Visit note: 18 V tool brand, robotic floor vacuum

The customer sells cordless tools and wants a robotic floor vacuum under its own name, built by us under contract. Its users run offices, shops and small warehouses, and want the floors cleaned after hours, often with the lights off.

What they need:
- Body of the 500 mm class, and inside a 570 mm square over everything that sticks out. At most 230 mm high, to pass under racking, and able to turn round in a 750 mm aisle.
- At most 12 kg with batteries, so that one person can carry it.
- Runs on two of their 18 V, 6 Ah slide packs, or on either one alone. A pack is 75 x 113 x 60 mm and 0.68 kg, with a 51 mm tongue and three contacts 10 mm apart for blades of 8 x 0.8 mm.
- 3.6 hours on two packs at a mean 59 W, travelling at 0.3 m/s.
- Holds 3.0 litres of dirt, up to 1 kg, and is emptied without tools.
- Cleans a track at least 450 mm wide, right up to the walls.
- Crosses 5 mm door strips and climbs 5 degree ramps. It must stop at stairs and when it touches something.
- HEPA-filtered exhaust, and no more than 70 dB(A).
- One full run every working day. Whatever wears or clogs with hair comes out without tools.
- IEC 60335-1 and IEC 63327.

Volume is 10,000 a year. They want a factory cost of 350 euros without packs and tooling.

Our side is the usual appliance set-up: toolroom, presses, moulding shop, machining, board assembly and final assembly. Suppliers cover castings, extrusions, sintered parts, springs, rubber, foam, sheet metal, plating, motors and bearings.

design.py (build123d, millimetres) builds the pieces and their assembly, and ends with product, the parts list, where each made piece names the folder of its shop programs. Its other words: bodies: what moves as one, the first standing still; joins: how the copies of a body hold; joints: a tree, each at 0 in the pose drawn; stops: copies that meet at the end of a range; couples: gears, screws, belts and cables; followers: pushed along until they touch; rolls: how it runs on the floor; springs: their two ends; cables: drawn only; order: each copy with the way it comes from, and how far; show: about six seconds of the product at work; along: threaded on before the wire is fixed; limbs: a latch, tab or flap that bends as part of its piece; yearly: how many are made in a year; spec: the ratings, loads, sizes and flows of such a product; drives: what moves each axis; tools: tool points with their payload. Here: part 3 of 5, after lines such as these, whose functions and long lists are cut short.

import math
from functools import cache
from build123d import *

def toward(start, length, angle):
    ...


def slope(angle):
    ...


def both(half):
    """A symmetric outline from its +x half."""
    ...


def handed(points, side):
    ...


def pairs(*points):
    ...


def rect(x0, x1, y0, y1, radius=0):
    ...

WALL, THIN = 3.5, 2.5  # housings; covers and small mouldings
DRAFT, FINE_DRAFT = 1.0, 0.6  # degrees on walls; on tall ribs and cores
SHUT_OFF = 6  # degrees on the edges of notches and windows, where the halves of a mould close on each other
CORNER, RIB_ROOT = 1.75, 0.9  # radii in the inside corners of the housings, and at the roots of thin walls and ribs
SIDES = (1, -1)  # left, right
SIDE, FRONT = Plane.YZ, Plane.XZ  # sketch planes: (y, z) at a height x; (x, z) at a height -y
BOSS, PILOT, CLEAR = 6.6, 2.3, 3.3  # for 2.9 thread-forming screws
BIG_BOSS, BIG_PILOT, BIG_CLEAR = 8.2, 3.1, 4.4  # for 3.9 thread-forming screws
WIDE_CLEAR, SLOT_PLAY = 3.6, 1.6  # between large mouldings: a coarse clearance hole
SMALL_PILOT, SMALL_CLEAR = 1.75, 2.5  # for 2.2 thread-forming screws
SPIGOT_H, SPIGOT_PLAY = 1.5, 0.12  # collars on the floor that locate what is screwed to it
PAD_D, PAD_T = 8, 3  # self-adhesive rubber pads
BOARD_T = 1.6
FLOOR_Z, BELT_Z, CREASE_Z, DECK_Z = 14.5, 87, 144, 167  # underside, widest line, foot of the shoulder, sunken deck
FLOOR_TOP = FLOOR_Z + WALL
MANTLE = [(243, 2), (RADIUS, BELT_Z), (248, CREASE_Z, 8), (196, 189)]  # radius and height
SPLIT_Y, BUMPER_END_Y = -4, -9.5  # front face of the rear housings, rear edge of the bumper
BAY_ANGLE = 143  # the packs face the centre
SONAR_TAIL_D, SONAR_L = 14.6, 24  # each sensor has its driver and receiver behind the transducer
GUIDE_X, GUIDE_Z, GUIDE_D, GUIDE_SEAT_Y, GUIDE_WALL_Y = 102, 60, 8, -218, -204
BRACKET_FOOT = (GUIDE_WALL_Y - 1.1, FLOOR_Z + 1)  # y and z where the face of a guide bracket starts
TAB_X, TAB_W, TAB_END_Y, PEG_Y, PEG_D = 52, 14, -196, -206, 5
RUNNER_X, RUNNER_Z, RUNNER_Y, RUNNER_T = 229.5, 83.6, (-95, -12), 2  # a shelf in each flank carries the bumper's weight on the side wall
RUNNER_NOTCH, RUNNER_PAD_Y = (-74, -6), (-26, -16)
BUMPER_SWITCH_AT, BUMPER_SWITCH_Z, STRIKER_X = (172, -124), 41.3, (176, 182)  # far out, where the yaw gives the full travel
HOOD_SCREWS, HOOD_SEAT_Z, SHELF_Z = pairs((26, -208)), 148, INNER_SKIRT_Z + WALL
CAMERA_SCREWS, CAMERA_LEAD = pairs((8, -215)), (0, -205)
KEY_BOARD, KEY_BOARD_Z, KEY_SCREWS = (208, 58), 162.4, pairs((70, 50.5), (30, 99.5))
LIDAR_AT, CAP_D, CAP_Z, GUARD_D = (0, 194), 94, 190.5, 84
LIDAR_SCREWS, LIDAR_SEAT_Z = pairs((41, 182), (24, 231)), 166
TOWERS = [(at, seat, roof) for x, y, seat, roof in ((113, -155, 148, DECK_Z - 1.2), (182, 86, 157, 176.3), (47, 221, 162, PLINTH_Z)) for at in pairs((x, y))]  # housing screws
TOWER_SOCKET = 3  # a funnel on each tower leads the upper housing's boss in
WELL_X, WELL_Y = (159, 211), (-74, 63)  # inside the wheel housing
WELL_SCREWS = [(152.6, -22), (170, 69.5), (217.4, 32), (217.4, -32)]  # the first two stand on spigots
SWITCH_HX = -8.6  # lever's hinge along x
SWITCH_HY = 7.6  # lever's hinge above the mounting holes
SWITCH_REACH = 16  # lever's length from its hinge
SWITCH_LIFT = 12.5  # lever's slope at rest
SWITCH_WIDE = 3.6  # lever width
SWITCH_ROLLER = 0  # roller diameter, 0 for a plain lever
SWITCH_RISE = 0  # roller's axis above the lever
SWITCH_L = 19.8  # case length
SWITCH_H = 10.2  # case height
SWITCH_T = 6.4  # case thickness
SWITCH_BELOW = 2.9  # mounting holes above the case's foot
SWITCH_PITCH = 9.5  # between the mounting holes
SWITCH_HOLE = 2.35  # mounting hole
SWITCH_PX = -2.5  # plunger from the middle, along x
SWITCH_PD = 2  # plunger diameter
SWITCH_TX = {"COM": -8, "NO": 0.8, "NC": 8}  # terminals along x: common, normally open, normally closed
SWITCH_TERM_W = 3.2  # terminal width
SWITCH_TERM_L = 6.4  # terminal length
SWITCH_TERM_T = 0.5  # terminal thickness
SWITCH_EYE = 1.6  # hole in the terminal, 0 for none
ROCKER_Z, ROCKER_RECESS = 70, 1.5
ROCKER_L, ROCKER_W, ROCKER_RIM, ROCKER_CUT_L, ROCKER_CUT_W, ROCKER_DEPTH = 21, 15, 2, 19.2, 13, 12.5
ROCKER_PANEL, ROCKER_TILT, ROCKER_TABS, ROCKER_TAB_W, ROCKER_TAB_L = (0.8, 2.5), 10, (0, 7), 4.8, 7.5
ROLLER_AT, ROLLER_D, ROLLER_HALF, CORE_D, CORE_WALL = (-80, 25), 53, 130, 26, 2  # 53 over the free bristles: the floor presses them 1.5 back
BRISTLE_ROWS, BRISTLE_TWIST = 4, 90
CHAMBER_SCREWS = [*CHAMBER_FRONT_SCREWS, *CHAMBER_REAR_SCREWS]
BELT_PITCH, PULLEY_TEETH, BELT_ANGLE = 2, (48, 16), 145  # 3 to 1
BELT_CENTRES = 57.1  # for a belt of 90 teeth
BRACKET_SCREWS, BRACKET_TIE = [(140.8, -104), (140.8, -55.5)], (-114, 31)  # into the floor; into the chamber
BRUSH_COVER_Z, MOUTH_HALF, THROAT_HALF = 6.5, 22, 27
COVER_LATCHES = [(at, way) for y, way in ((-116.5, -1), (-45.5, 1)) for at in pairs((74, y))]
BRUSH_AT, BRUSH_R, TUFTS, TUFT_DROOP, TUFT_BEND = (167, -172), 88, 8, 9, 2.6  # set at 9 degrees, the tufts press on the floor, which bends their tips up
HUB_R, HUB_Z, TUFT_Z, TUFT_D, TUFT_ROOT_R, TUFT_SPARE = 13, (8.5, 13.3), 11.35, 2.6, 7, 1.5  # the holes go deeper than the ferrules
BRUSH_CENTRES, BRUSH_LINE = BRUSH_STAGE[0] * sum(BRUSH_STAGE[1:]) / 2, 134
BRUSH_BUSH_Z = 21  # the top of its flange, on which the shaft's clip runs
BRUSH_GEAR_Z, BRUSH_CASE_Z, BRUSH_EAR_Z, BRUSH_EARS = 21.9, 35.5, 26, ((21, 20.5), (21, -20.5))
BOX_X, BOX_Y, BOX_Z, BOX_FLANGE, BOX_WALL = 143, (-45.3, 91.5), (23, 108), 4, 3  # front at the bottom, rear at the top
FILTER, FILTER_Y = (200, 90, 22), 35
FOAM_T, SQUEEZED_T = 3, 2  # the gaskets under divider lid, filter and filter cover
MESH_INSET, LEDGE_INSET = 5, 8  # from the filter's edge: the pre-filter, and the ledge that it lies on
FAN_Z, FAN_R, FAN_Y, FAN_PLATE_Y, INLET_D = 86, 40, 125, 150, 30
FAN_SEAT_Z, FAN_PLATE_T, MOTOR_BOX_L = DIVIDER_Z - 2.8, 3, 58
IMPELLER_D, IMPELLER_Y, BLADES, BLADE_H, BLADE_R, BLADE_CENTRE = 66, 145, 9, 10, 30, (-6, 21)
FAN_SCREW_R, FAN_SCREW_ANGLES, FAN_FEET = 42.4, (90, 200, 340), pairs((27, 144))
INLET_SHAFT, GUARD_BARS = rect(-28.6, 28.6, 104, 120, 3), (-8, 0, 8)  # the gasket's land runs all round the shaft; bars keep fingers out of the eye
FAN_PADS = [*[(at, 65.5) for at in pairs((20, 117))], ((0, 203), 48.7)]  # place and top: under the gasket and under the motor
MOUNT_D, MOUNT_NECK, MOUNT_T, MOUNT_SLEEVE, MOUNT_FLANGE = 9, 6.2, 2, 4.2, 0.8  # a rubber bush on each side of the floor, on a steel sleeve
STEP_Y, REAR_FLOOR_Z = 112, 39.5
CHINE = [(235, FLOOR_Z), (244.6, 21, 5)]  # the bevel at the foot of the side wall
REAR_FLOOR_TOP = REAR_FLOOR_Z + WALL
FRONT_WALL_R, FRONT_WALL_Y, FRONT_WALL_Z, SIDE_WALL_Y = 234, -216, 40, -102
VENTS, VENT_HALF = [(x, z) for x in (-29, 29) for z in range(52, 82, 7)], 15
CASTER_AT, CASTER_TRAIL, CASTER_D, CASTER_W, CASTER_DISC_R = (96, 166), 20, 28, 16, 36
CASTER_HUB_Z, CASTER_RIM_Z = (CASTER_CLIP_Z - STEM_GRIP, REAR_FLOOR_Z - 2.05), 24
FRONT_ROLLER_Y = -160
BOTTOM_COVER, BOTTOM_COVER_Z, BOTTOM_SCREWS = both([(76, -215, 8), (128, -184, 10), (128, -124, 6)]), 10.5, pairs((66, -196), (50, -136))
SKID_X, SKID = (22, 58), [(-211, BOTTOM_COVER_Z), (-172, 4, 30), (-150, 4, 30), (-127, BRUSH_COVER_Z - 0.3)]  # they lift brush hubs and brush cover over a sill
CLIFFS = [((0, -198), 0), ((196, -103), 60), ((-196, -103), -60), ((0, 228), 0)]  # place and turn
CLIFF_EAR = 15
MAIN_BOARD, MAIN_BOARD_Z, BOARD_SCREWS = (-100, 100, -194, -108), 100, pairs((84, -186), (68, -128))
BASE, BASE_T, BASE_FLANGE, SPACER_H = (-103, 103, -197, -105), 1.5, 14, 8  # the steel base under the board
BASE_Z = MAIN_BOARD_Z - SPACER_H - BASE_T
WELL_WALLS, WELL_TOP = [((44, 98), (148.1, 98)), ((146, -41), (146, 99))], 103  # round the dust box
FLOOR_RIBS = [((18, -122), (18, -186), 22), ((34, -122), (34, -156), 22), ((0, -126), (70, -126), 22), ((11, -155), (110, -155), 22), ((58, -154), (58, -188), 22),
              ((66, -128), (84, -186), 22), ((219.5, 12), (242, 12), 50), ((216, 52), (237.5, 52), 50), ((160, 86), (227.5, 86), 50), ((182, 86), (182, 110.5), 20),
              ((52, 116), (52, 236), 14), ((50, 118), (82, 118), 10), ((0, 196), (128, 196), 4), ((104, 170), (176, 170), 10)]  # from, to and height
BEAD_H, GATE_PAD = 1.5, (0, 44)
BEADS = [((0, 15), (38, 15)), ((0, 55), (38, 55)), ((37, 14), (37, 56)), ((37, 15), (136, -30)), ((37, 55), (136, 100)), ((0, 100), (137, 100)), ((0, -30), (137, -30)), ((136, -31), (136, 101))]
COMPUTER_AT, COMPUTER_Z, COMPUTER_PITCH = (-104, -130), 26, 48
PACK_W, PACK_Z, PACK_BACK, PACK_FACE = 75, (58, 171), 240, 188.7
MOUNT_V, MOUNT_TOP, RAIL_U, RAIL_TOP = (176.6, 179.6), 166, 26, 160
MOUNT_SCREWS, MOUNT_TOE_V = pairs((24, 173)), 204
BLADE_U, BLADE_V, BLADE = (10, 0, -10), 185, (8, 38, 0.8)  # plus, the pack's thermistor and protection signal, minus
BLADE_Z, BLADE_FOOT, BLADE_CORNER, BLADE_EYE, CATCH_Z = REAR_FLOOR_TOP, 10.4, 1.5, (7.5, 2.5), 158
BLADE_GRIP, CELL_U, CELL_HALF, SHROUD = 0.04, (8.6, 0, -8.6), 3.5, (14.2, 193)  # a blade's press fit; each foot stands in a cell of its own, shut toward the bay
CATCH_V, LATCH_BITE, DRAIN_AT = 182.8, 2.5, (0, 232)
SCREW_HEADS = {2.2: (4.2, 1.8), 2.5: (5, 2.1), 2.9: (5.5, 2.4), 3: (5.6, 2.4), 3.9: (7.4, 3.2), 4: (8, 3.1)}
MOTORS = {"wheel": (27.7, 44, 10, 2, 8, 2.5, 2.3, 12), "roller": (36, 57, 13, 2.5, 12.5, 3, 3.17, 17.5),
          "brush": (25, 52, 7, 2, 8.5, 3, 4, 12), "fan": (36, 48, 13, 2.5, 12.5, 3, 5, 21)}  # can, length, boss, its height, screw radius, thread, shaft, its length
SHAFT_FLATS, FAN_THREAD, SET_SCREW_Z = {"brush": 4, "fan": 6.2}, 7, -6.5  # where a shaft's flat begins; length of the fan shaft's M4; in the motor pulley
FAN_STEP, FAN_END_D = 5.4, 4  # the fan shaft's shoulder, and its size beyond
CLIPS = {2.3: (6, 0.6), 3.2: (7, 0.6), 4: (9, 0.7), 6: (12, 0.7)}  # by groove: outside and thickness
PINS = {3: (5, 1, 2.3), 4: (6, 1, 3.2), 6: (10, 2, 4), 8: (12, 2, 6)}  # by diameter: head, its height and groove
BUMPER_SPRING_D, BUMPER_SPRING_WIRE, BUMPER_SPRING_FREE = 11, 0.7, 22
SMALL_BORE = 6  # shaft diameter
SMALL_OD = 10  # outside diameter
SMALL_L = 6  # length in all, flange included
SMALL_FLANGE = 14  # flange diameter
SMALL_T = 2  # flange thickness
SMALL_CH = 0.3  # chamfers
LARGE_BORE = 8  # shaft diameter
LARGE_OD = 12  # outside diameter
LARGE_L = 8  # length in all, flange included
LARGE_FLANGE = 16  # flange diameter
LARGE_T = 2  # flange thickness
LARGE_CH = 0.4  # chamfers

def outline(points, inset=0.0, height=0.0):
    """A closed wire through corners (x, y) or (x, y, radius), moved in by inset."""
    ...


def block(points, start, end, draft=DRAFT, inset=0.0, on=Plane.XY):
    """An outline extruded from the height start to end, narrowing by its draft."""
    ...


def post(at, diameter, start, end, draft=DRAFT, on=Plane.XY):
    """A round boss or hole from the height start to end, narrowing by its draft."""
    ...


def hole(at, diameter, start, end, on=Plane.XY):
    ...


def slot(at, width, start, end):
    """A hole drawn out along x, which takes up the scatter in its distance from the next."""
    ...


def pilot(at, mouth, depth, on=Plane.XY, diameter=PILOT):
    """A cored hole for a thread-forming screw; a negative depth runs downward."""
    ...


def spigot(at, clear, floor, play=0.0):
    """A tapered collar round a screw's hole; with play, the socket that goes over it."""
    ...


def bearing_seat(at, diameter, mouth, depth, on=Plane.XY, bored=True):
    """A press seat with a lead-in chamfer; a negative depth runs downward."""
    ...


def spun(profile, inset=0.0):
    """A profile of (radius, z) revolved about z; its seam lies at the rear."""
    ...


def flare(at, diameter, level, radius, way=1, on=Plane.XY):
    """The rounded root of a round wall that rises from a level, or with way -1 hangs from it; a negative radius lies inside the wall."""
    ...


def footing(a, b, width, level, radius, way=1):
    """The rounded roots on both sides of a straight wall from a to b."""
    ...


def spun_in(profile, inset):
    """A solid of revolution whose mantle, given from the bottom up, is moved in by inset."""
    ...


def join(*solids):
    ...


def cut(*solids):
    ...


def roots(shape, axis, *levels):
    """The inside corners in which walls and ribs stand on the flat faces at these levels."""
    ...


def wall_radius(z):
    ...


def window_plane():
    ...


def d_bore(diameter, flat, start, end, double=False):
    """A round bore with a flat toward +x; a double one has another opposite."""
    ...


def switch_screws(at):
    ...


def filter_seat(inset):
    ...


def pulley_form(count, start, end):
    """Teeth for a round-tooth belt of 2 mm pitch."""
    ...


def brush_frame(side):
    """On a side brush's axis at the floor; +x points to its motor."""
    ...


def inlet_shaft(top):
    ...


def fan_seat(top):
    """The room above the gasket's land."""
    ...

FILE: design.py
@cache
def make_fan_casing():
    centre, top, rear = (0, FAN_Z), FAN_SEAT_Z, INLET_SHAFT[2][1]
    eye = post(centre, INLET_D + 0.1, -FAN_Y - 3, 2 - rear, on=FRONT).cut(*[block(rect(x - 0.8, x + 0.8, 0, 200), 2 - rear, -rear - 4, on=FRONT) for x in GUARD_BARS])
    coring = block(rect(-30, 30, FAN_Z - 18.6, FAN_Z + 18.6, 2), -FAN_Y - 3, -rear - THIN, on=FRONT) - post(centre, INLET_D + 4, -rear, -FAN_Y - 4, on=FRONT)
    with BuildPart() as casing:
        add(post(centre, 2 * FAN_R, -FAN_PLATE_Y, -FAN_Y, on=FRONT))
        join(block(rect(-32.6, 32.6, FAN_Z - 21, top + 0.4, 2), -FAN_Y - 1, -100.2, FINE_DRAFT, on=FRONT),
             *[post(toward(centre, FAN_SCREW_R, a), BOSS + 0.4, -FAN_PLATE_Y, -FAN_PLATE_Y + 11, on=FRONT) for a in FAN_SCREW_ANGLES],
             *[block(rect(x - 3.6, x + 3.6, REAR_FLOOR_TOP, FAN_Z - 20), -FAN_PLATE_Y, 3.5 - y, on=FRONT) for x, y in FAN_FEET])
        cut(block(rect(-50, 50, 90, 160), 0, REAR_FLOOR_TOP + MOUNT_T, 0), fan_seat(top + 5))
        cut(post(centre, 2 * (FAN_R - THIN), -FAN_PLATE_Y, -FAN_Y - THIN, on=FRONT), coring, eye, inlet_shaft(top + 1))
        fillet(roots(casing.part, Axis.Y, FAN_Y + THIN), THIN / 2)
        fillet(roots(casing.part, Axis.Y, rear + THIN), THIN / 4)
        cut(*[pilot(toward(centre, FAN_SCREW_R, a), -FAN_PLATE_Y, 9, FRONT) for a in FAN_SCREW_ANGLES], *[pilot(at, REAR_FLOOR_TOP + MOUNT_T, 9) for at in FAN_FEET])
    return casing.part


@cache
def make_fan_plate():
    """Carries the motor; the air leaves between its vanes. z = 0 lies on the casing, +z points forward."""
    with BuildPart() as plate:
        with BuildSketch():
            Circle(FAN_R)
            Circle(FAN_R - 5, mode=Mode.SUBTRACT)
            Circle(22)
            with PolarLocations(28.5, 9):
                Rectangle(17, 3, rotation=25)
            with Locations(*[toward((0, 0), FAN_SCREW_R, a) for a in FAN_SCREW_ANGLES]):
                Circle(4.6)
                Circle(CLEAR / 2, mode=Mode.SUBTRACT)
            Circle(6.55, mode=Mode.SUBTRACT)
            with PolarLocations(12.5, 2):
                Circle(CLEAR / 2, mode=Mode.SUBTRACT)
        extrude(amount=-FAN_PLATE_T)
        with BuildSketch():  # pilot
            Circle(FAN_R - THIN - 0.2)
            Circle(FAN_R - 4.8, mode=Mode.SUBTRACT)
        extrude(amount=2)
    return plate.part


@cache
def make_motor_box():
    """Muffles the fan's motor and lets the air out toward the rear vents. z = 0 lies on the fan plate."""
    radius, ears = FAN_R - 1.5, [toward((0, 0), FAN_SCREW_R, a) for a in FAN_SCREW_ANGLES]
    with BuildPart() as box:
        join(hole((0, 0), 2 * FAN_R + 2, 0, -THIN), post((0, 0), 2 * radius, 0, -MOTOR_BOX_L), *[hole(at, 9.2, 0, -THIN) for at in ears])
        cut(post((0, 0), 2 * (radius - FAN_PLATE_T), 0, FAN_PLATE_T - MOTOR_BOX_L), *[hole(at, CLEAR, 0, -THIN) for at in ears], hole((0, 0), 9, -50, -MOTOR_BOX_L))
        with BuildSketch(Plane.XY.offset(-MOTOR_BOX_L)):
            with PolarLocations(22, 10):
                SlotOverall(20, 5)
        extrude(amount=FAN_PLATE_T, mode=Mode.SUBTRACT)
    return box.part


@cache
def make_impeller():
    """z = 0 is the front of its back plate."""
    with BuildPart() as impeller:
        with BuildSketch(Plane.XY.offset(-1.8)):
            Circle(IMPELLER_D / 2)
        extrude(amount=1.8)
        section = Face(outline([(BLADE_R + u, *rest) for u, *rest in both([(2, -0.5), (2, -0.02), (0.85, -0.02, RIB_ROOT), (0.65, BLADE_H)])]))
        blade = Pos(*BLADE_CENTRE) * Rot(0, 0, -58) * Solid.revolve(FRONT * section, 70, Axis.Z)  # curved backward
        blade &= post((0, 0), IMPELLER_D - 1, 0, BLADE_H) - post((0, 0), INLET_D + 0.4, BLADE_H, 0)
        join(post((0, 0), 10, 0, 7, 10))
        fillet(roots(impeller.part, Axis.Z, 0), RIB_ROOT)
        join(*[Rot(0, 0, k * 360 / BLADES) * blade for k in range(BLADES)])
        cut(d_bore(3.95, 1.49, -2, 7))
    return impeller.part


@cache
def make_impeller_shroud():
    """Its lip centres it on the blades' tips for welding."""
    with BuildPart() as shroud:
        with BuildSketch(Plane.XZ):
            rim = IMPELLER_D / 2
            Polygon((rim - 0.6, 0), (rim - 0.5, -0.8), (rim + 0.8, -0.8), (rim + 0.8, 1.6), (17.5, 1.6), (15.6, 4), (15.5, 6.8), (14, 6.8), (14.1, 3.2), (16.5, 0), align=None)
        revolve(axis=Axis.Z)
    return shroud.part


@cache
def lower_form(inset):
    with BuildPart() as form:
        add(spun_in([*CHINE, (wall_radius(100), 100)], inset) & block(rect(-300, 300, SPLIT_Y - 0.2, 300), 100, 10, FINE_DRAFT, inset))
        join(spun_in([(FRONT_WALL_R, FLOOR_Z), (FRONT_WALL_R + 3, 100)], inset) & block(rect(-300, 300, FRONT_WALL_Y, 20), 10, 100, -DRAFT, inset))
        cut(block(rect(-300, 300, STEP_Y, 300), 10, REAR_FLOOR_Z + inset, 3, -inset))
    return form.part


def bay_frame(side):
    """+y points out through a pack's bay."""
    return Rot(0, 0, side * (BAY_ANGLE - 180))


def in_plan(frame, at):
    return tuple((frame * Pos(*at)).position)[:2]


def vent(at, start):
    return block(rect(at[0] - VENT_HALF, at[0] + VENT_HALF, at[1] - 1.8, at[1] + 1.8, 1.5), -start, -238.5, DRAFT, -(start - 250) * slope(DRAFT), FRONT)


def rocker_plane():
    """The floor of the main switch's recess, which leans with the wall; z points out."""
    lean = wall_radius(ROCKER_Z + 1) - wall_radius(ROCKER_Z)
    return Plane((0, wall_radius(ROCKER_Z) - ROCKER_RECESS, ROCKER_Z), x_dir=(-1, 0, 0), z_dir=(0, 1, -lean))


def rocker_seat(start):
    def window(length, width):
        face = rocker_plane().origin.Y
        return block(rect(-length / 2, length / 2, ROCKER_Z - width / 2, ROCKER_Z + width / 2), -start, 6 - face, DRAFT, -(start - face + 1) * slope(DRAFT), FRONT)

    return (window(ROCKER_L + 1, ROCKER_W + 1) & block(rect(-20, 20, -20, 20), 0, 60, 0, on=rocker_plane())) + window(ROCKER_CUT_L + 0.2, ROCKER_CUT_W + 0.2)


def guide_hole(at, start):
    return hole(at, GUIDE_D + 0.5, start, -GUIDE_WALL_Y - 3.4, FRONT) + hole(at, BUMPER_SPRING_D + 2, start, -GUIDE_WALL_Y, FRONT)

def cliff_frame(k):
    at, turn = CLIFFS[k]
    return Location((*at, REAR_FLOOR_TOP if at[1] > STEP_Y else FLOOR_TOP), (0, 0, turn))


def floor_at(at):
    return REAR_FLOOR_Z if at[1] > STEP_Y else FLOOR_Z


def strip(a, b, width):
    angle = math.degrees(math.atan2(b[1] - a[1], b[0] - a[0])) + 90
    return [toward(at, way * width / 2, angle) for at, way in ((a, 1), (b, 1), (b, -1), (a, -1))]


def rib(a, b, top, thickness=2.0):
    return block(strip(a, b, thickness), floor_at(a) + 1, top, FINE_DRAFT)


def bead(a, b):
    return block(strip(a, b, 3), FLOOR_Z + 0.5, FLOOR_Z - BEAD_H, 0)


@cache
def make_lower_housing():
    brush_ears = [in_plan(brush_frame(side), at) for side in SIDES for at in BRUSH_EARS]
    computer = [(COMPUTER_AT[0] + way * COMPUTER_PITCH / 2, COMPUTER_AT[1]) for way in SIDES]
    brushes, casters, roller_y, switch_posts = pairs(BRUSH_AT), pairs(CASTER_AT), ROLLER_AT[0], pairs(*switch_screws(BUMPER_SWITCH_AT))
    with BuildPart() as housing:
        add(lower_form(0))
        cut(lower_form(WALL))
        fillet(roots(housing.part, Axis.Z, FLOOR_TOP, REAR_FLOOR_TOP, REAR_FLOOR_Z), CORNER)
        cut(block(rect(-300, 300, -300, 300), BELT_Z, 110, 0), block(rect(-300, 300, -300, SIDE_WALL_Y), FRONT_WALL_Z, 110, -SHUT_OFF))
        for side in SIDES:  # notches for the bumper's runners, each with a pad that it rides on
            cut(block(handed(rect(215, 238, *RUNNER_NOTCH), side), RUNNER_Z - 1.6, 90, -SHUT_OFF) - block(handed(rect(200, 250, *RUNNER_PAD_Y), side), 80, RUNNER_Z - 0.25, 30))
        # gaps in the front wall for the side brush drives, the bumper's tabs and its guides' brackets
        cut(*[post(at, 36, FLOOR_TOP, 50, -SHUT_OFF) for at in brushes], *[block(rect(x - 8, x + 8, -225, -208), FLOOR_TOP, 50, -SHUT_OFF) for x in (TAB_X, -TAB_X)],
            *[block(rect(x - 8.6, x + 8.6, -225, -195), FLOOR_TOP, 50, -SHUT_OFF) for x in (GUIDE_X, -GUIDE_X)])
        join(*[post(at, 33, FLOOR_Z, FLOOR_TOP) for at in brushes])
        # walls of the dust box's well and of the packs' bays, floor ribs
        bosses = [hole(at, BIG_BOSS + 1.2, FLOOR_Z, FLOOR_TOP + 3) for at in pairs(WELL_SCREWS[0])]  # of the wheel housings
        for wall, top, thickness in ((((-45, 98), (45, 98)), 58, 3.2), *[(handed(wall, side), WELL_TOP, 4) for wall in WELL_WALLS for side in SIDES]):
            join(footing(*wall, thickness, FLOOR_TOP, CORNER) - bosses)
            join(rib(*wall, top, thickness))
        join(*[rib(*handed(line, side), floor_at(line[0]) + WALL + height, 2.4) & lower_form(1) for *line, height in FLOOR_RIBS for side in SIDES],
             *[rib((x, -36), (x, 97), BOX_Z[0]) for x in range(-120, 121, 48)], *[rib((-146, y), (146, y), BOX_Z[0]) for y in (-8, 30, 68)])
        # ribs that hold the dust box against the duct's gasket, and pads that keep the brush pinions on
        wedge = [(BOX_Y[1] + 0.1 - (BOX_Z[1] - z) * slope(DRAFT), z) for z in (FLOOR_TOP - 1, WELL_TOP - 8)] + [(97.5, WELL_TOP - 1), (97.5, FLOOR_TOP - 1)]
        join(*[block(wedge, x - 3, x + 3, 0, on=SIDE) & rib((x, 85), (x, 100), WELL_TOP, 3.4) for x in (-108, 108)],
             *[brush_frame(side) * rib((BRUSH_CENTRES, -4.5), (BRUSH_CENTRES, 4.5), BRUSH_GEAR_Z - 0.2) for side in SIDES])
        # beads under the dust box, and skirts round the casters
        join(*[bead(*handed(line, side)) for line in BEADS for side in SIDES], post(GATE_PAD, 14, FLOOR_Z, FLOOR_Z - BEAD_H, 45))
        for at, radius in (*[(at, CASTER_DISC_R + 2.5) for at in casters], ((0, 180), 33)):
            join(post(at, 2 * radius + 6, REAR_FLOOR_Z + 1, 27) - post(at, 2 * radius, 27, REAR_FLOOR_Z + 1),
                 flare(at, 2 * radius + 5.9, REAR_FLOOR_Z, CORNER, -1), flare(at, 2 * radius - 0.4, REAR_FLOOR_Z, -CORNER, -1))
        for side in SIDES:
            flank, cheek_wall = handed([(173, 117), (211, 149)], side), handed([(72, 176), (62, 243)], side)
            join(*[(rib(*wall, BELT_Z, 3.2) + footing(*wall, 3.1, REAR_FLOOR_TOP, CORNER)) & spun_in(MANTLE, 1.5) for wall in (flank, cheek_wall)])
        join(*[post(at, 13 + 2 * (seat - floor_at(at)) * slope(FINE_DRAFT) + 1.6, floor_at(at) + 1, seat + TOWER_SOCKET, FINE_DRAFT) for at, seat, _ in TOWERS],
             *[spigot(at, BIG_CLEAR, FLOOR_TOP) for at in pairs(*WELL_SCREWS[:2])], *[spigot(at, CLEAR, floor_at(at) + WALL) for at in (*CHAMBER_SCREWS[:2], *mount_screws())],
             *[post(at, PAD_D + 3, REAR_FLOOR_Z + 1, top - PAD_T) for at, top in FAN_PADS],
             *[post(at, 12.6, FLOOR_Z + 1, BASE_Z - 9, FINE_DRAFT) + post(at, BOSS + 0.4, BASE_Z - 9, BASE_Z) for at in BOARD_SCREWS],
             *[post(at, 15, FLOOR_Z + 1, BRUSH_BUSH_Z - SMALL_T) for at in brushes], *[post(at, 17.5, REAR_FLOOR_Z + 1, REAR_FLOOR_Z + 6) for at in casters],
             *[post(at, BOSS, FLOOR_Z + 1, BRUSH_EAR_Z) for at in brush_ears], *[post(at, BOSS, FLOOR_Z + 1, COMPUTER_Z) for at in (*computer, *BOTTOM_SCREWS)],
             *[cliff_frame(k) * post((CLIFF_EAR, 0), BOSS, -1, 7) for k in range(len(CLIFFS))],
             *[post(at, 5.8, FLOOR_Z + 1, BUMPER_SWITCH_Z, FINE_DRAFT) for at in switch_posts],
             *[rib(*handed(switch_screws(BUMPER_SWITCH_AT), side), BUMPER_SWITCH_Z - 2, 2.4) for side in SIDES], *[rib((x, y), (x, y + 9), BUMPER_SWITCH_Z - 6, 2.4) for x, y in switch_posts],
             block(rect(-12, 12, FRONT_ROLLER_Y - 18.5, FRONT_ROLLER_Y + 18.5, 4), FLOOR_Z + 1, 32.5))
        gusset = block([(GUIDE_WALL_Y, FLOOR_Z), (GUIDE_WALL_Y, GUIDE_Z - 7), (GUIDE_WALL_Y + 9, GUIDE_Z - 7), (GUIDE_WALL_Y + 38, FLOOR_TOP + 3), (GUIDE_WALL_Y + 38.2, FLOOR_Z)], -150, 150, 0, on=SIDE)
        for x in (GUIDE_X, -GUIDE_X):  # brackets for the bumper's guide pins; their gussets spread a knock over the floor
            join(block(rect(x - 10, x + 10, BRACKET_FOOT[0], GUIDE_WALL_Y + 3.3), BRACKET_FOOT[1], GUIDE_Z + 10, FINE_DRAFT),
                 *[gusset & rib((x + beside, GUIDE_WALL_Y + 1), (x + beside, GUIDE_WALL_Y + 45), GUIDE_Z, 3.2) for beside in (-4.5, 4.5)])
        cut(*[post(at, BIG_BOSS, seat, seat + TOWER_SOCKET, -20) for at, seat, _ in TOWERS], *[post(at, PAD_D - 2, REAR_FLOOR_Z, top - PAD_T - THIN) for at, top in FAN_PADS],
            rocker_seat(255), *[bay_frame(side) * post(DRAIN_AT, 6, REAR_FLOOR_TOP, REAR_FLOOR_Z) for side in SIDES])
        cut(*[post(at, 10.4 + 2 * (seat - floor_at(at)) * slope(FINE_DRAFT), floor_at(at), seat - WALL, FINE_DRAFT) for at, seat, _ in TOWERS],
            *[post(at, 8.4, FLOOR_Z, BASE_Z - 11.5, FINE_DRAFT) for at in BOARD_SCREWS], post(GATE_PAD, 12, FLOOR_TOP, FLOOR_TOP - BEAD_H, 45),
            block(rect(-9.2, 9.2, FRONT_ROLLER_Y - 16, FRONT_ROLLER_Y + 16, 2), FLOOR_Z, 30), *[vent(at, 255) for at in VENTS],
            *[guide_hole(at, 210) for at in pairs((GUIDE_X, GUIDE_Z))],
            *[block(handed(rect(WELL_X[0] + 1, WELL_X[1], -57.5, 60, 4), side), FLOOR_TOP + 0.5, 10, -DRAFT) for side in SIDES],
            block([(-153, roller_y - 11), (-139, roller_y - 11), (-139, roller_y - THROAT_HALF), (134, roller_y - THROAT_HALF), (134, roller_y - 19), (158, roller_y - 19),
                   (158, roller_y + 19), (134, roller_y + 19), (134, roller_y + THROAT_HALF), (-139, roller_y + THROAT_HALF), (-139, roller_y + 11), (-153, roller_y + 11)], FLOOR_TOP + 0.5, 10, -DRAFT))
        cut(*[hole(at, BIG_CLEAR, seat - 4, seat + 1) for at, seat, _ in TOWERS], *[pilot(at, BASE_Z, -9.5) for at in BOARD_SCREWS],
            *[hole(at, 9.96, 10, 22) for at in brushes], *[hole(at, 11.96, 36, 50) for at in casters],
            *[pilot(at, BRUSH_EAR_Z, -9) for at in brush_ears], *[pilot(at, COMPUTER_Z, -9) for at in computer], *[pilot(at, FLOOR_Z, 9.6) for at in BOTTOM_SCREWS],
            *[cliff_frame(k) * tool for k in range(len(CLIFFS)) for tool in (pilot((CLIFF_EAR, 0), 7, -8.4), block(rect(-8.2, 8.2, -4.2, 4.2, 1), 0.5, -4, -DRAFT))],
            *[hole(at, BIG_CLEAR, 10, 20) for at in pairs(*WELL_SCREWS)], hole((TAB_X, PEG_Y), PEG_D + 0.3, 10, 19), slot((-TAB_X, PEG_Y), PEG_D + 0.3, 10, 19),
            *[pilot(at, BUMPER_SWITCH_Z, -7.5, diameter=SMALL_PILOT) for at in switch_posts], *[hole(at, MOUNT_NECK, REAR_FLOOR_Z, REAR_FLOOR_TOP) for at in FAN_FEET],
            *[hole(at, CLEAR, floor_at(at) - 1, floor_at(at) + 6) for at in (*CHAMBER_SCREWS, *BRACKET_SCREWS, *mount_screws())],
            *[block(rect(x - 5.1, x + 5.1, y, y - way * 3.2), FLOOR_TOP + 0.5, 10, -DRAFT) for (x, y), way in COVER_LATCHES],
            hole((FRONT_ROLLER_Y, CASTER_D / 2), 4.1, -14.3, 14.3, SIDE))
    return housing.part


@cache
def make_bottom_cover():
    """Closes the nose from below, holds the front roller's pin, rides up a sill on four skids, and with two pegs keeps the bumper on."""
    top, (front, _), (rear, _) = BOTTOM_COVER_Z + THIN, SKID[0], SKID[-1]
    skid = block([(front, top), *SKID, (rear + 0.2, top)], -100, 100, 0, on=SIDE)
    with BuildPart() as cover:
        add(block(BOTTOM_COVER, FLOOR_Z, BOTTOM_COVER_Z, 25))
        cut(block(BOTTOM_COVER, FLOOR_Z, top, 25, THIN))
        join(*[post(at, PEG_D + 0.2, top - 0.5, FLOOR_TOP + 4.5, FINE_DRAFT) for at in pairs((TAB_X, PEG_Y))], *[post(at, BOSS, top - 0.5, FLOOR_Z) for at in BOTTOM_SCREWS],
             block(rect(-16.5, 16.5, FRONT_ROLLER_Y - 4, FRONT_ROLLER_Y + 4), top - 0.5, CASTER_D / 2),
             *[skid & block(rect(side * x - 1.3, side * x + 1.3, -220, -120), BOTTOM_COVER_Z + 1, 0) for x in SKID_X for side in SIDES])
        join(*[footing((side * x, front + 8), (side * x, rear - 0.5), 2.56, BOTTOM_COVER_Z, RIB_ROOT, -1) for x in SKID_X for side in SIDES])
        cut(block(rect(-9, 9, FRONT_ROLLER_Y - 15.5, FRONT_ROLLER_Y + 15.5, 2), 10, 16, 0), hole((FRONT_ROLLER_Y, CASTER_D / 2), 4.1, -14.3, 14.3, SIDE),
            *[hole(at, WIDE_CLEAR, 10, 16) for at in BOTTOM_SCREWS], cliff_frame(0) * block(rect(-9, 9, -5, 5, 1), -9, -3, 0),
            *[post(at, 2.2, BOTTOM_COVER_Z, FLOOR_TOP + 2.5, FINE_DRAFT) for at in pairs((TAB_X, PEG_Y))])
        for side in SIDES:  # each end of the front roller's pin sits between two tongues, which let it snap out downward
            cut(*[block(handed(rect(x0, x1, FRONT_ROLLER_Y + y0, FRONT_ROLLER_Y + y1), side), 10, 16, 0)
                  for x0, x1, y0, y1 in ((8, 18, 3.4, 4.4), (8, 18, -4.4, -3.4), (8, 13, -1.75, 1.75), (12, 18, -2.15, 2.15))])
    return cover.part


def caster_pin_hole(start, end):
    return hole((CASTER_TRAIL, CASTER_D / 2), 4.05, start, end, SIDE)


@cache
def make_caster_fork():
    """A dished turntable with two cheeks; z = 0 is the floor."""
    low, high = CASTER_HUB_Z
    under, axis_z = high - 5.2, CASTER_D / 2
    leg = block([(-2, under + 1), (CASTER_TRAIL - 5, axis_z - 5, 4), (CASTER_TRAIL + 5, axis_z - 5, 4), (CASTER_TRAIL + 9, under + 1)], -20, 20, 0, on=SIDE)
    with BuildPart() as fork:
        add(spun([(0, under), (CASTER_DISC_R - 3, under, RIB_ROOT), (CASTER_DISC_R - 2.3, CASTER_RIM_Z), (CASTER_DISC_R, CASTER_RIM_Z), (CASTER_DISC_R - 0.7, under + THIN, 2), (0, under + THIN)]))
        join(post((0, 0), 13.6, under + 1, low), post((0, 0), 13.6, under + 1, high), block(rect(CASTER_DISC_R - 1.5, CASTER_DISC_R + 0.3, -3, 3), CASTER_RIM_Z, CASTER_RIM_Z + 2, 0),
             *[leg & block(handed(rect(CASTER_W / 2 + 0.2, CASTER_W / 2 + 4, -10, 40), side), under + 1, 5, FINE_DRAFT) for side in SIDES])
        join(*[footing((x, 0), (x, CASTER_TRAIL + 7), 3.8, under, RIB_ROOT, -1) for x in (CASTER_W / 2 + 2.1, -CASTER_W / 2 - 2.1)])
        cut(bearing_seat((0, 0), 7.9, low, high - low), caster_pin_hole(-15, 15))
    return fork.part


@cache
def make_caster_wheel():
    radius, half = CASTER_D / 2, CASTER_W / 2
    upper = [(2.1, 0), (2.2, half), (4.4, half), (4.6, 1.3, THIN / 2), (radius - 3.2, 1.3, THIN / 2), (radius - 3, half), (radius - 0.9, half, 1), (radius, 1)]
    with BuildPart() as wheel:
        add(spun([*upper, *[(p[0], -p[1], *p[2:]) for p in upper[:0:-1]]]))
    return wheel.part


def mount_screws():
    return [in_plan(bay_frame(side), at) for side in SIDES for at in MOUNT_SCREWS]


def blade_form(u, start, end):
    width, _, thickness = BLADE
    return block(rect(u - thickness / 2, u + thickness / 2, BLADE_V - width / 2, BLADE_V + width / 2), start, end, 0)


def blade_cells():
    """The rooms under the shelf for the blades' feet, and the slots above them."""
    shelf, (width, _, thickness) = PACK_Z[0] - WALL, BLADE
    return [*[block(rect(u - CELL_HALF, u + CELL_HALF, BLADE_V - BLADE_FOOT / 2 - 0.2, SHROUD[1] - 2), shelf, REAR_FLOOR_Z, -FINE_DRAFT) for u in CELL_U],
            *[block(rect(u - thickness / 2, u + thickness / 2, BLADE_V - width / 2 - 0.1, BLADE_V + width / 2 + 0.1), shelf, PACK_Z[0], 0, BLADE_GRIP / 4) for u in BLADE_U]]


@cache
def make_pack_mount():
    back, face = MOUNT_V
    rail_z, lip_v, shelf_z = (PACK_Z[0] + 22, RAIL_TOP), 185, PACK_Z[0] - WALL
    with BuildPart() as mount:
        add(block(rect(-36, 36, REAR_FLOOR_TOP, MOUNT_TOP, 2), -back, -face, 0, on=FRONT))
        ends = block(rect(-40, 40, *rail_z), -face, -PACK_FACE, SHUT_OFF / 2, on=FRONT)
        join(*[block(handed(rect(RAIL_U - 4, RAIL_U + 3.6, *rail_z), side), -face, 0.2 - PACK_FACE, on=FRONT) & ends for side in SIDES],
             block(rect(-SHROUD[0], SHROUD[0], REAR_FLOOR_Z, PACK_Z[0]), -face, -SHROUD[1], FINE_DRAFT, on=FRONT),
             *[block(rect(u - 4.2, u + 4.2, REAR_FLOOR_Z, REAR_FLOOR_TOP + 13), -back, 4.2 - v, FINE_DRAFT, on=FRONT) for u, v in MOUNT_SCREWS],
             *[block(rect(u - 1.1, u + 1.1, REAR_FLOOR_TOP + 1, MOUNT_TOP - 6), -back, 2 - back, on=FRONT) for u in (-33, 33)],
             block([(face - 1, CATCH_Z - 0.05), (CATCH_V, CATCH_Z), (CATCH_V, CATCH_Z + 1), (face - 1, CATCH_Z + 7.5)], -5, 5, 0, on=SIDE) & block(rect(-4, 4, 0, 200), -back, -lip_v, on=FRONT))
        flange = [(face - 1, REAR_FLOOR_TOP), (MOUNT_TOE_V, REAR_FLOOR_TOP), (MOUNT_TOE_V, PACK_Z[0] - 4), (PACK_FACE - 0.3, PACK_Z[0] - 0.5), (PACK_FACE - 0.3, RAIL_TOP), (face - 1, MOUNT_TOP - 3)]
        join(*[block(flange, -40, 40, 0, on=SIDE) & block(handed(rect(32.4, 35.8, 0, 200), side), -back, -MOUNT_TOE_V, FINE_DRAFT, on=FRONT) for side in SIDES])  # its toes stand on the floor
        # the rails' lips are moulded through these windows
        cut(*[block(handed(rect(RAIL_U - 6, RAIL_U + 0.1, rail_z[0] - 2, rail_z[1] + 2), side), -back, -lip_v, FINE_DRAFT, on=FRONT) for side in SIDES])
        cut(block(rect(-40, 40, 160, 210), 0, REAR_FLOOR_TOP, 0), *[tool for at in MOUNT_SCREWS for tool in (pilot(at, REAR_FLOOR_TOP, 11), spigot(at, CLEAR, REAR_FLOOR_TOP, SPIGOT_PLAY))],
            *blade_cells(), *[block(rect(u - 3.2, u + 3.2, REAR_FLOOR_Z, shelf_z - 1), -170, -181, on=FRONT) for u in CELL_U])  # the leads leave at the back
    return mount.part


def blade_outline():
    """Its neck is pressed into the mount's shelf, and its foot stands on the floor."""
    (width, length, _), shoulder = BLADE, PACK_Z[0] - WALL - BLADE_Z
    neck = width / 2 + 0.1 + BLADE_GRIP / 2
    return both([(BLADE_FOOT / 2, 0, BLADE_CORNER), (BLADE_FOOT / 2, shoulder, 0.4), (neck, shoulder, 0.1), (neck, shoulder + WALL - 1), (width / 2, shoulder + WALL - 0.2), (width / 2, length, BLADE_CORNER)])


@cache
def make_pack_blade():
    with BuildPart() as blade:
        with BuildSketch():
            add(Face(outline(blade_outline())))
            with Locations((0, BLADE_EYE[0])):
                Circle(BLADE_EYE[1] / 2, mode=Mode.SUBTRACT)  # the lead is soldered in this eye
        extrude(amount=BLADE[2])
    return blade.part


@cache
def make_board_base():
    """Sheet channel that carries and screens the main board; z = 0 is its underside."""
    x0, x1, y0, y1 = BASE
    with BuildPart() as base:
        add(block([(y0, BASE_T - BASE_FLANGE), (y0, BASE_T, 2 * BASE_T), (y1, BASE_T, 2 * BASE_T), (y1, BASE_T - BASE_FLANGE)], x0, x1, 0, on=SIDE))
        cut(block([(y0 + BASE_T, -BASE_FLANGE), (y0 + BASE_T, 0, BASE_T), (y1 - BASE_T, 0, BASE_T), (y1 - BASE_T, -BASE_FLANGE)], x0, x1, 0, on=SIDE))
        with Locations(*BOARD_SCREWS):
            Cylinder(CLEAR / 2, 2 * BASE_T, mode=Mode.SUBTRACT)
    return base.part


def bare_board(area, thickness, holes, diameter):
    with BuildPart() as board:
        add(block(rect(*area, 3), 0, thickness, 0))
        with Locations(*holes):
            Cylinder(diameter / 2, 2 * thickness, mode=Mode.SUBTRACT)
    return board.part


def key_board_area():
    return -KEY_BOARD[0] / 2, KEY_BOARD[0] / 2, 75 - KEY_BOARD[1] / 2, 75 + KEY_BOARD[1] / 2


def make_main_board():
    return bare_board(MAIN_BOARD, BOARD_T, BOARD_SCREWS, 3.2)


def make_key_board():
    return bare_board(key_board_area(), BOARD_T, KEY_SCREWS, 2.7)


@cache
def make_screw(diameter, length, pointed=True):
    head, height = SCREW_HEADS[diameter]
    tip = [(0.1 * diameter, -length), (diameter / 2, 0.8 * diameter - length)] if pointed else [(0.4 * diameter, -length), (diameter / 2, 0.1 * diameter - length)]
    with BuildPart() as screw:
        with BuildSketch(Plane.XZ):
            Polygon((0, -length), *tip, (diameter / 2, 0), (head / 2, 0), (head / 2, 0.55 * height), (head / 3, height), (0, height), align=None)
        revolve(axis=Axis.Z)
        with BuildSketch(Plane.XY.offset(height)):
            Rectangle(0.55 * head, 0.12 * head)
            Rectangle(0.12 * head, 0.55 * head)
        extrude(amount=-height / 2, mode=Mode.SUBTRACT)
    return screw.part


@cache
def make_thumb_screw(length, head):
    with BuildPart() as screw:
        with BuildSketch():
            Circle(6)
            with PolarLocations(6.3, 12):
                Circle(0.8, mode=Mode.SUBTRACT)
        extrude(amount=head)
        join(hole((0, 0), 3, 0, -length))
    return screw.part


def make_set_screw():
    with BuildPart() as screw:
        add(hole((0, 0), 3, -4, 0))
        chamfer(screw.edges().filter_by(GeomType.CIRCLE).sort_by(Axis.Z)[0], 0.35)
        with BuildSketch():
            RegularPolygon(0.75, 6, major_radius=False)
        extrude(amount=-1.5, mode=Mode.SUBTRACT)
    return screw.part


def make_lock_nut():
    with BuildPart() as nut:
        with BuildSketch():
            RegularPolygon(3.5, 6, major_radius=False)
        extrude(amount=3.2)
        join(post((0, 0), 6.6, 3.2, 5, 15))
        cut(hole((0, 0), 4, 0, 5))
    return nut.part


@cache
def make_ring(outside, bore, height):
    with BuildPart() as ring:
        with BuildSketch():
            Circle(outside / 2)
            if bore:
                Circle(bore / 2, mode=Mode.SUBTRACT)
        extrude(amount=height)
    return ring.part


@cache
def make_pad():
    with BuildPart() as pad:
        add(post((0, 0), PAD_D, 0, -PAD_T, 12))
    return pad.part


@cache
def make_fan_mount():
    """z = 0 lies on the floor; its neck is in the floor's hole."""
    with BuildPart() as mount:
        join(hole((0, 0), MOUNT_D, 0, MOUNT_T), hole((0, 0), MOUNT_NECK, -1.6, 0))
        cut(hole((0, 0), MOUNT_SLEEVE, -2, MOUNT_T))
    return mount.part


@cache
def make_fan_sleeve():
    """The screw tightens on this, so that only rubber touches the floor."""
    with BuildPart() as sleeve:
        join(hole((0, 0), MOUNT_D, -MOUNT_FLANGE, 0), hole((0, 0), MOUNT_SLEEVE, 0, WALL + 2 * MOUNT_T))
        cut(hole((0, 0), 3.1, -1, 10))
    return sleeve.part


@cache
def make_dowel(diameter, length):
    with BuildPart() as pin:
        add(hole((0, 0), diameter, 0, length))
        chamfer(pin.edges().filter_by(GeomType.CIRCLE), diameter / 10)
    return pin.part


@cache
def make_e_clip(groove):
    outside, thickness = CLIPS[groove]
    with BuildPart() as clip:
        with BuildSketch():
            Circle(outside / 2)
            Circle(groove / 2, mode=Mode.SUBTRACT)
            Polygon((0, -0.42 * groove), (outside, -0.55 * groove), (outside, 0.55 * groove), (0, 0.42 * groove), align=None, mode=Mode.SUBTRACT)
        extrude(amount=thickness)
    return clip.part


@cache
def make_finger_clip(groove):
    """An E-clip with a tab by which fingers pull it off."""
    outside, thickness = CLIPS[groove]
    with BuildPart() as tabbed:
        add(make_e_clip(groove))
        join(block(rect(-outside / 2 - 8, 1.2 - outside / 2, -2.5, 2.5, 1), 0, thickness, 0))
    return tabbed.part


@cache
def make_clevis_pin(diameter, grip):
    """Headed pin with a groove for an E-clip; z = 0 is under the head."""
    radius, (head, height, groove) = diameter / 2 - 0.02, PINS[diameter]
    wall = grip + CLIPS[groove][1] + 0.05
    with BuildPart() as pin:
        with BuildSketch(Plane.XZ):
            Polygon((0, -height), (head / 2, -height), (head / 2, 0), (radius, 0), (radius, grip), (groove / 2, grip), (groove / 2, wall), (radius, wall),
                    (radius, grip + 1.8), (radius - 0.5, grip + 2.3), (0, grip + 2.3), align=None)
        revolve(axis=Axis.Z)
    return pin.part


def make_small_bush():
    with BuildPart() as bush:
        with Locations((0, 0, SMALL_T - SMALL_L)):
            Cylinder(SMALL_OD / 2, SMALL_L, align=(Align.CENTER, Align.CENTER, Align.MIN))
        Cylinder(SMALL_FLANGE / 2, SMALL_T, align=(Align.CENTER, Align.CENTER, Align.MIN))
        Cylinder(SMALL_BORE / 2, 3 * SMALL_L, mode=Mode.SUBTRACT)
        rims = bush.edges().filter_by(GeomType.CIRCLE).group_by(Axis.Z)
        chamfer(rims[0] + rims[-1], SMALL_CH)
    return bush.part


def make_large_bush():
    with BuildPart() as bush:
        with Locations((0, 0, LARGE_T - LARGE_L)):
            Cylinder(LARGE_OD / 2, LARGE_L, align=(Align.CENTER, Align.CENTER, Align.MIN))
        Cylinder(LARGE_FLANGE / 2, LARGE_T, align=(Align.CENTER, Align.CENTER, Align.MIN))
        Cylinder(LARGE_BORE / 2, 3 * LARGE_L, mode=Mode.SUBTRACT)
        rims = bush.edges().filter_by(GeomType.CIRCLE).group_by(Axis.Z)
        chamfer(rims[0] + rims[-1], LARGE_CH)
    return bush.part


@cache
def make_motor(kind):
    """The front face lies on z = 0, the can behind it."""
    can, length, boss, boss_height, screw_radius, thread, shaft, _ = MOTORS[kind]
    with BuildPart() as motor:
        add(hole((0, 0), can, 0, 6 - length))
        fillet(motor.edges().filter_by(GeomType.CIRCLE).sort_by(Axis.Z)[-1], 0.9)
        join(hole((0, 0), can - 1.5, 6 - length, -length), hole((0, 0), boss, 0, boss_height))  # end cap, and the boss on the front face
        cut(hole((0, 0), shaft + 0.04, -8, boss_height), *[hole((way * screw_radius, 0), thread, -4, 0) for way in SIDES])
    return motor.part


@cache
def make_motor_shaft(kind):
    *_, shaft, length = MOTORS[kind]
    with BuildPart() as rotor:
        add(hole((0, 0), shaft, -7.9, length))
        chamfer(rotor.edges().filter_by(GeomType.CIRCLE).sort_by(Axis.Z)[-1], 0.2)
        if kind == "fan":
            cut(hole((0, 0), shaft + 1, FAN_STEP, length) - hole((0, 0), FAN_END_D, FAN_STEP, length))
        if kind in SHAFT_FLATS:
            cut(block(rect(1.5, 3, -3, 3), SHAFT_FLATS[kind], length, 0))
        if kind == "wheel":  # straight knurl
            cut(*[Rot(0, 0, a) * block([(shaft / 2 - 0.12, 0), (shaft / 2 + 0.1, -0.2), (shaft / 2 + 0.1, 0.2)], length - 8, length, 0) for a in range(0, 360, 36)])
    return rotor.part


@cache
def make_motor_pulley():
    """z = 0 is the belt's middle."""
    with BuildPart() as pulley:
        join(pulley_form(PULLEY_TEETH[1], -3.4, 3.4), hole((0, 0), 13, 3.4, 4.2), hole((0, 0), 13, -9.5, -3.4))
        cut(hole((0, 0), MOTORS["roller"][6] + 0.02, -10, 5), hole((0, SET_SCREW_Z), 3, 0, 7, SIDE))
    return pulley.part


@cache
def make_belt():
    """Drawn to the land between its teeth; the large pulley lies at the origin, the small one on +x."""
    large, small = [count * BELT_PITCH / (2 * math.pi) for count in PULLEY_TEETH]
    lean = math.degrees(math.asin((large - small) / BELT_CENTRES))

    def loop(grow):
        a, b = toward((0, 0), large + grow, 90 - lean), toward((BELT_CENTRES, 0), small + grow, 90 - lean)
        return Wire([Edge.make_line(a, b), Edge.make_three_point_arc(b, (BELT_CENTRES + small + grow, 0), (b[0], -b[1])),
                     Edge.make_line((b[0], -b[1]), (a[0], -a[1])), Edge.make_three_point_arc((a[0], -a[1]), (-large - grow, 0), a)])

    with BuildPart() as belt:
        extrude(Face(loop(0.5), [loop(-0.25)]), amount=3, both=True)
    return belt.part


@cache
def make_bristle_row():
    """Drawn as the floor bends it back; free, it stands out to ROLLER_D."""
    root, tip, length = CORE_D / 2, ROLLER_AT[1] - 0.05, (ROLLER_D - CORE_D) / 2
    lag = math.degrees(math.acos((root ** 2 + tip ** 2 - length ** 2) / (2 * root * tip)))
    foot, ends = [toward((0, 0), root + 0.02, a) for a in (-8, 0, 8)], [toward((0, 0), tip, a - lag) for a in (3, -3)]
    section = Face(Wire([Edge.make_three_point_arc(*foot), Edge.make_line(foot[2], ends[0]), Edge.make_line(*ends), Edge.make_line(ends[1], foot[0])]))
    with BuildPart() as row:
        add(Solid.extrude_linear_with_rotation(Pos(0, 0, 0.2 - ROLLER_HALF) * section, (0, 0, 0), (0, 0, 2 * ROLLER_HALF - 0.4), BRISTLE_TWIST))
    return row.part


@cache
def make_tuft():
    """A bundle of nylon bristles that fans out from its barbed ferrule. It is sold straight, and drawn as the floor bends it."""
    length = (BRUSH_R - TUFT_ROOT_R) / math.cos(math.radians(TUFT_DROOP))
    with BuildPart() as tuft:
        barbs = [point for z in (0, 3) for point in ((TUFT_D / 2 - 0.15, z), (TUFT_D / 2 + 0.04, z + 0.5), (TUFT_D / 2 + 0.04, z + 3))]
        add(spun([(0, 0), *barbs, (TUFT_D / 2 - 0.05, 6), (TUFT_D / 2 - 0.05, 11), (0, 11)]))
        for x, y, spread, width, height in ((0, 0, 0, 3, 2), (-0.6, 0, -2, 1.2, 1.4), (0.6, 0, 2.1, 1.2, 1.4), (-0.9, 0.1, -3.4, 0.5, 0.6), (0.9, -0.1, 3.5, 0.5, 0.6)):
            sections = []
            for part in (0, 0.5, 1):
                run, half = part * (length - 10), width * (1 + 2 * part) / 6
                u, v = x + run * slope(spread), y + TUFT_BEND * part ** 2
                sections.append(outline(rect(u - half, u + half, v - height / 2, v + height / 2), 0, 10 + run))
            join(Solid.make_loft(sections, ruled=True))
    return tuft.part


def make_switch_case():
    top = SWITCH_H - SWITCH_BELOW
    with BuildPart() as case:
        with Locations((0, top - SWITCH_H / 2, SWITCH_T / 2)):
            Box(SWITCH_L, SWITCH_H, SWITCH_T)
        chamfer(case.edges().filter_by(Axis.Z), 0.4)
        with Locations((-SWITCH_PITCH / 2, 0, SWITCH_T / 2), (SWITCH_PITCH / 2, 0, SWITCH_T / 2)):
            Cylinder(SWITCH_HOLE / 2, SWITCH_T, mode=Mode.SUBTRACT)
        with Locations((SWITCH_PX, top - 1.4, SWITCH_T / 2)):
            Box(SWITCH_PD + 0.9, 2.8, SWITCH_PD + 0.1, mode=Mode.SUBTRACT)  # the plunger's guide
        with Locations((SWITCH_HX, SWITCH_HY, SWITCH_T / 2)):
            Cylinder(0.65, SWITCH_WIDE + 0.2, mode=Mode.SUBTRACT)  # groove for the lever's hinge
        with BuildSketch(Plane.XY.offset(SWITCH_T - 1.2)):
            with Locations((0, top - SWITCH_H / 2)):
                Rectangle(SWITCH_L, SWITCH_H)
                Rectangle(SWITCH_L - 0.4, SWITCH_H - 0.4, mode=Mode.SUBTRACT)
        extrude(amount=0.15, mode=Mode.SUBTRACT)  # joint of case and cover
    return case.part

def make_switch_lever():
    under = (SWITCH_PX - SWITCH_HX) * math.tan(math.radians(SWITCH_LIFT)) + SWITCH_HY  # the lever's height over the plunger
    foot = SWITCH_H - SWITCH_BELOW - 1
    with BuildPart() as lever:
        with Locations(Location((SWITCH_HX, SWITCH_HY, SWITCH_T / 2), (0, 0, SWITCH_LIFT))):
            Cylinder(0.6, SWITCH_WIDE)  # rolled end, the hinge
            with Locations((SWITCH_REACH / 2, 0, 0)):
                Box(SWITCH_REACH, 0.3, SWITCH_WIDE)
            if SWITCH_ROLLER:
                with Locations((SWITCH_REACH, SWITCH_RISE / 2 + 0.3, SWITCH_WIDE / 2 - 0.15), (SWITCH_REACH, SWITCH_RISE / 2 + 0.3, 0.15 - SWITCH_WIDE / 2)):
                    Box(2, SWITCH_RISE + 0.9, 0.3)  # ears
                with Locations((SWITCH_REACH, SWITCH_RISE, 0)):
                    Cylinder(SWITCH_ROLLER / 2, SWITCH_WIDE - 0.6)
                    Cylinder(0.6, SWITCH_WIDE + 0.4)
        with Locations(Location((SWITCH_PX, (under - 0.1 + foot) / 2, SWITCH_T / 2), (90, 0, 0))):
            Cylinder(SWITCH_PD / 2, under - 0.1 - foot)  # the plunger, which follows the lever
    return lever.part


def make_switch_terminals():
    with BuildPart() as tabs:
        with Locations(*[(x, -SWITCH_BELOW - SWITCH_TERM_L / 2, SWITCH_T / 2) for x in SWITCH_TX.values()]):
            Box(SWITCH_TERM_T, SWITCH_TERM_L, SWITCH_TERM_W)
        if SWITCH_EYE:
            with Locations(*[Location((x, -SWITCH_BELOW - SWITCH_TERM_L + 2.2, SWITCH_T / 2), (0, 90, 0)) for x in SWITCH_TX.values()]):
                Cylinder(SWITCH_EYE / 2, 2, mode=Mode.SUBTRACT)
    return tabs.part


def make_rocker_housing():
    """z = 0 lies on the panel."""
    end, (thinnest, thickest) = ROCKER_CUT_L / 2 - 0.2, ROCKER_PANEL
    with BuildPart() as housing:
        add(block(rect(-ROCKER_L / 2, ROCKER_L / 2, -ROCKER_W / 2, ROCKER_W / 2, 1), 0, ROCKER_RIM, 0))
        chamfer(housing.faces().sort_by(Axis.Z)[-1].edges(), 0.5)
        with Locations((0, 0, -ROCKER_DEPTH / 2)):
            Box(ROCKER_CUT_L - 0.3, ROCKER_CUT_W - 0.3, ROCKER_DEPTH)
        with BuildSketch(Plane.XZ):  # snap wedges
            Polygon((end, -thinnest), (end + 0.75, -thickest - 0.4), (end, -ROCKER_DEPTH * 0.65), align=None)
            mirror(about=Plane.YZ)
        extrude(amount=ROCKER_CUT_W * 0.22, both=True)
        with Locations((0, 0, ROCKER_RIM)):  # well for the rocker
            Box(ROCKER_CUT_L - 2.3, ROCKER_CUT_W - 1.7, 13.2, mode=Mode.SUBTRACT)
        cut(hole((0, ROCKER_RIM / 2), 1.3, 0.4 - ROCKER_CUT_W / 2, ROCKER_CUT_W / 2 - 0.4, FRONT))
        with Locations(*[(x, 0, -ROCKER_DEPTH - ROCKER_TAB_L / 2) for x in ROCKER_TABS]):
            Box(0.8, ROCKER_TAB_W, ROCKER_TAB_L)
        with Locations(*[Location((x, 0, -ROCKER_DEPTH - ROCKER_TAB_L * 0.6), (0, 90, 0)) for x in ROCKER_TABS]):
            Cylinder(ROCKER_TAB_W / 7, 2, mode=Mode.SUBTRACT)
    return housing.part


def make_rocker():
    radius, dip = ROCKER_CUT_L / 2 - 1.3, ROCKER_RIM / 2 + 0.3
    with BuildPart() as level:
        with BuildSketch(Plane.XZ):
            Circle(radius)
            Polygon(*both([(0, -2), (radius, -2), (radius, dip + radius * slope(ROCKER_TILT)), (0, dip)]), align=None, mode=Mode.INTERSECT)
        extrude(amount=ROCKER_CUT_W / 2 - 1, both=True)
        join(hole((0, 0), 1.2, 0.45 - ROCKER_CUT_W / 2, ROCKER_CUT_W / 2 - 0.45, FRONT))
        on, off = [Plane(Location((way * 0.55 * radius, 0, dip + 0.55 * radius * slope(ROCKER_TILT)), (0, -way * ROCKER_TILT, 0))) for way in SIDES]
        with BuildSketch(on):
            Rectangle(radius * 0.4, 0.6)
        extrude(amount=-0.2, mode=Mode.SUBTRACT)
        with BuildSketch(off):
            Circle(radius * 0.2)
            Circle(radius * 0.2 - 0.5, mode=Mode.SUBTRACT)
        extrude(amount=-0.2, mode=Mode.SUBTRACT)
    with BuildPart() as rocker:
        with Locations(Location((0, 0, ROCKER_RIM / 2), (0, -ROCKER_TILT, 0))):
            add(level.part)
    return rocker.part


@cache
def make_sonar():
    with BuildPart() as sonar:
        join(hole((0, 0), 16, -12, -0.4), hole((0, 0), SONAR_TAIL_D, -SONAR_L, -12))
        cut(hole((0, 0), 12, -0.8, 0))
    return sonar.part


@cache
def make_cliff_sensor():
    """z = 0 lies on the floor of the housing; the window looks down through it."""
    with BuildPart() as sensor:
        join(block(rect(-10, 10, -6, 6, 1), 0, 12, 0), block(rect(-8, 8, -4, 4, 1), -WALL, 0, 0), block(rect(9, CLIFF_EAR + 4, -4, 4, 1), 7, 9, 0))
        cut(hole((CLIFF_EAR, 0), CLEAR, 6, 10))
    return sensor.part


@cache
def make_camera():
    """Camera and remote receiver on their foot."""
    with BuildPart() as camera:
        join(block(rect(-12, 12, -220, -201, 1), SHELF_Z, SHELF_Z + 9, 0), hole((0, 0), 14, -20, -10, window_plane()), hole((0, 0), 9, -10, -2.4, window_plane()))
        cut(*[hole(at, SMALL_PILOT, SHELF_Z, SHELF_Z + 7) for at in CAMERA_SCREWS])
    return camera.part


@cache
def make_lamp():
    with BuildPart() as lamp:
        add(block(rect(-12, 12, -5, 5, 1), -5, 0, 0))
    return lamp.part


@cache
def make_lidar_base():
    sites = [(x - LIDAR_AT[0], y - LIDAR_AT[1]) for x, y in LIDAR_SCREWS]
    with BuildPart() as base:
        with BuildSketch(Plane.XY.offset(LIDAR_SEAT_Z)):
            for x, y in sites:
                SlotCenterPoint((x * 0.8, y * 0.8), (x, y), 8)
            Circle(33)
            with Locations(*sites):
                Circle(CLEAR / 2, mode=Mode.SUBTRACT)
        extrude(amount=-THIN)
        join(hole((0, 0), 64, 152, 174), hole((0, 16), 24, 136, 152))  # drum and motor
        cut(hole((0, 0), 20.1, 166, 174))
    return base.part


@cache
def make_lidar_rotor():
    with BuildPart() as rotor:
        join(hole((0, 0), 20, 166.1, 174.5), hole((0, 0), 62, 174.5, 198))
        chamfer(rotor.edges().filter_by(GeomType.CIRCLE).sort_by(Axis.Z)[-1], 2)
        cut(*[hole((x, 187), 8, 25, 35, FRONT) for x in (-11, 11)])  # emitter and receiver
    return rotor.part


@cache
def make_computer():
    with BuildPart() as computer:
        add(block(rect(-28, 28, -11, 11, 3), 0, BOARD_T, 0))
        join(block(rect(-18, 18, -10, 10), BOARD_T, 5, 0), *[block(rect(x - 0.6, x + 0.6, -10, 10), 5, 16, 0) for x in range(-16, 9, 4)])
        cut(*[hole((way * COMPUTER_PITCH / 2, 0), CLEAR, 0, 2) for way in SIDES])
    return computer.part


@cache
def make_filter():
    width, depth, height = FILTER
    pleats = [(x - width / 2 + 6, 3 + k % 2 * (height - 6)) for k, x in enumerate(range(0, width - 11, 4))]
    with BuildPart() as hepa:
        add(block(rect(-width / 2, width / 2, -depth / 2, depth / 2, 3), 0, height, 0))
        cut(block(rect(6.5 - width / 2, width / 2 - 6.5, 6 - depth / 2, depth / 2 - 6), 0, height, 0))
        join(block([*pleats, *[(x, z + 2) for x, z in reversed(pleats)]], 5 - depth / 2, depth / 2 - 5, 0, on=FRONT))
    return hepa.part


@cache
def make_pre_filter():
    """Washable mesh in a ribbed frame."""
    with BuildPart() as mesh:
        add(block(filter_seat(MESH_INSET + 0.2), 0, SQUEEZED_T, 0))
        with BuildSketch(Plane.XY.offset(0.3)):
            with Locations((0, FILTER_Y)), GridLocations(46.5, 0, 4, 1):
                Rectangle(44, FILTER[1] - 2 * LEDGE_INSET)
        extrude(amount=SQUEEZED_T, mode=Mode.SUBTRACT)
    return mesh.part
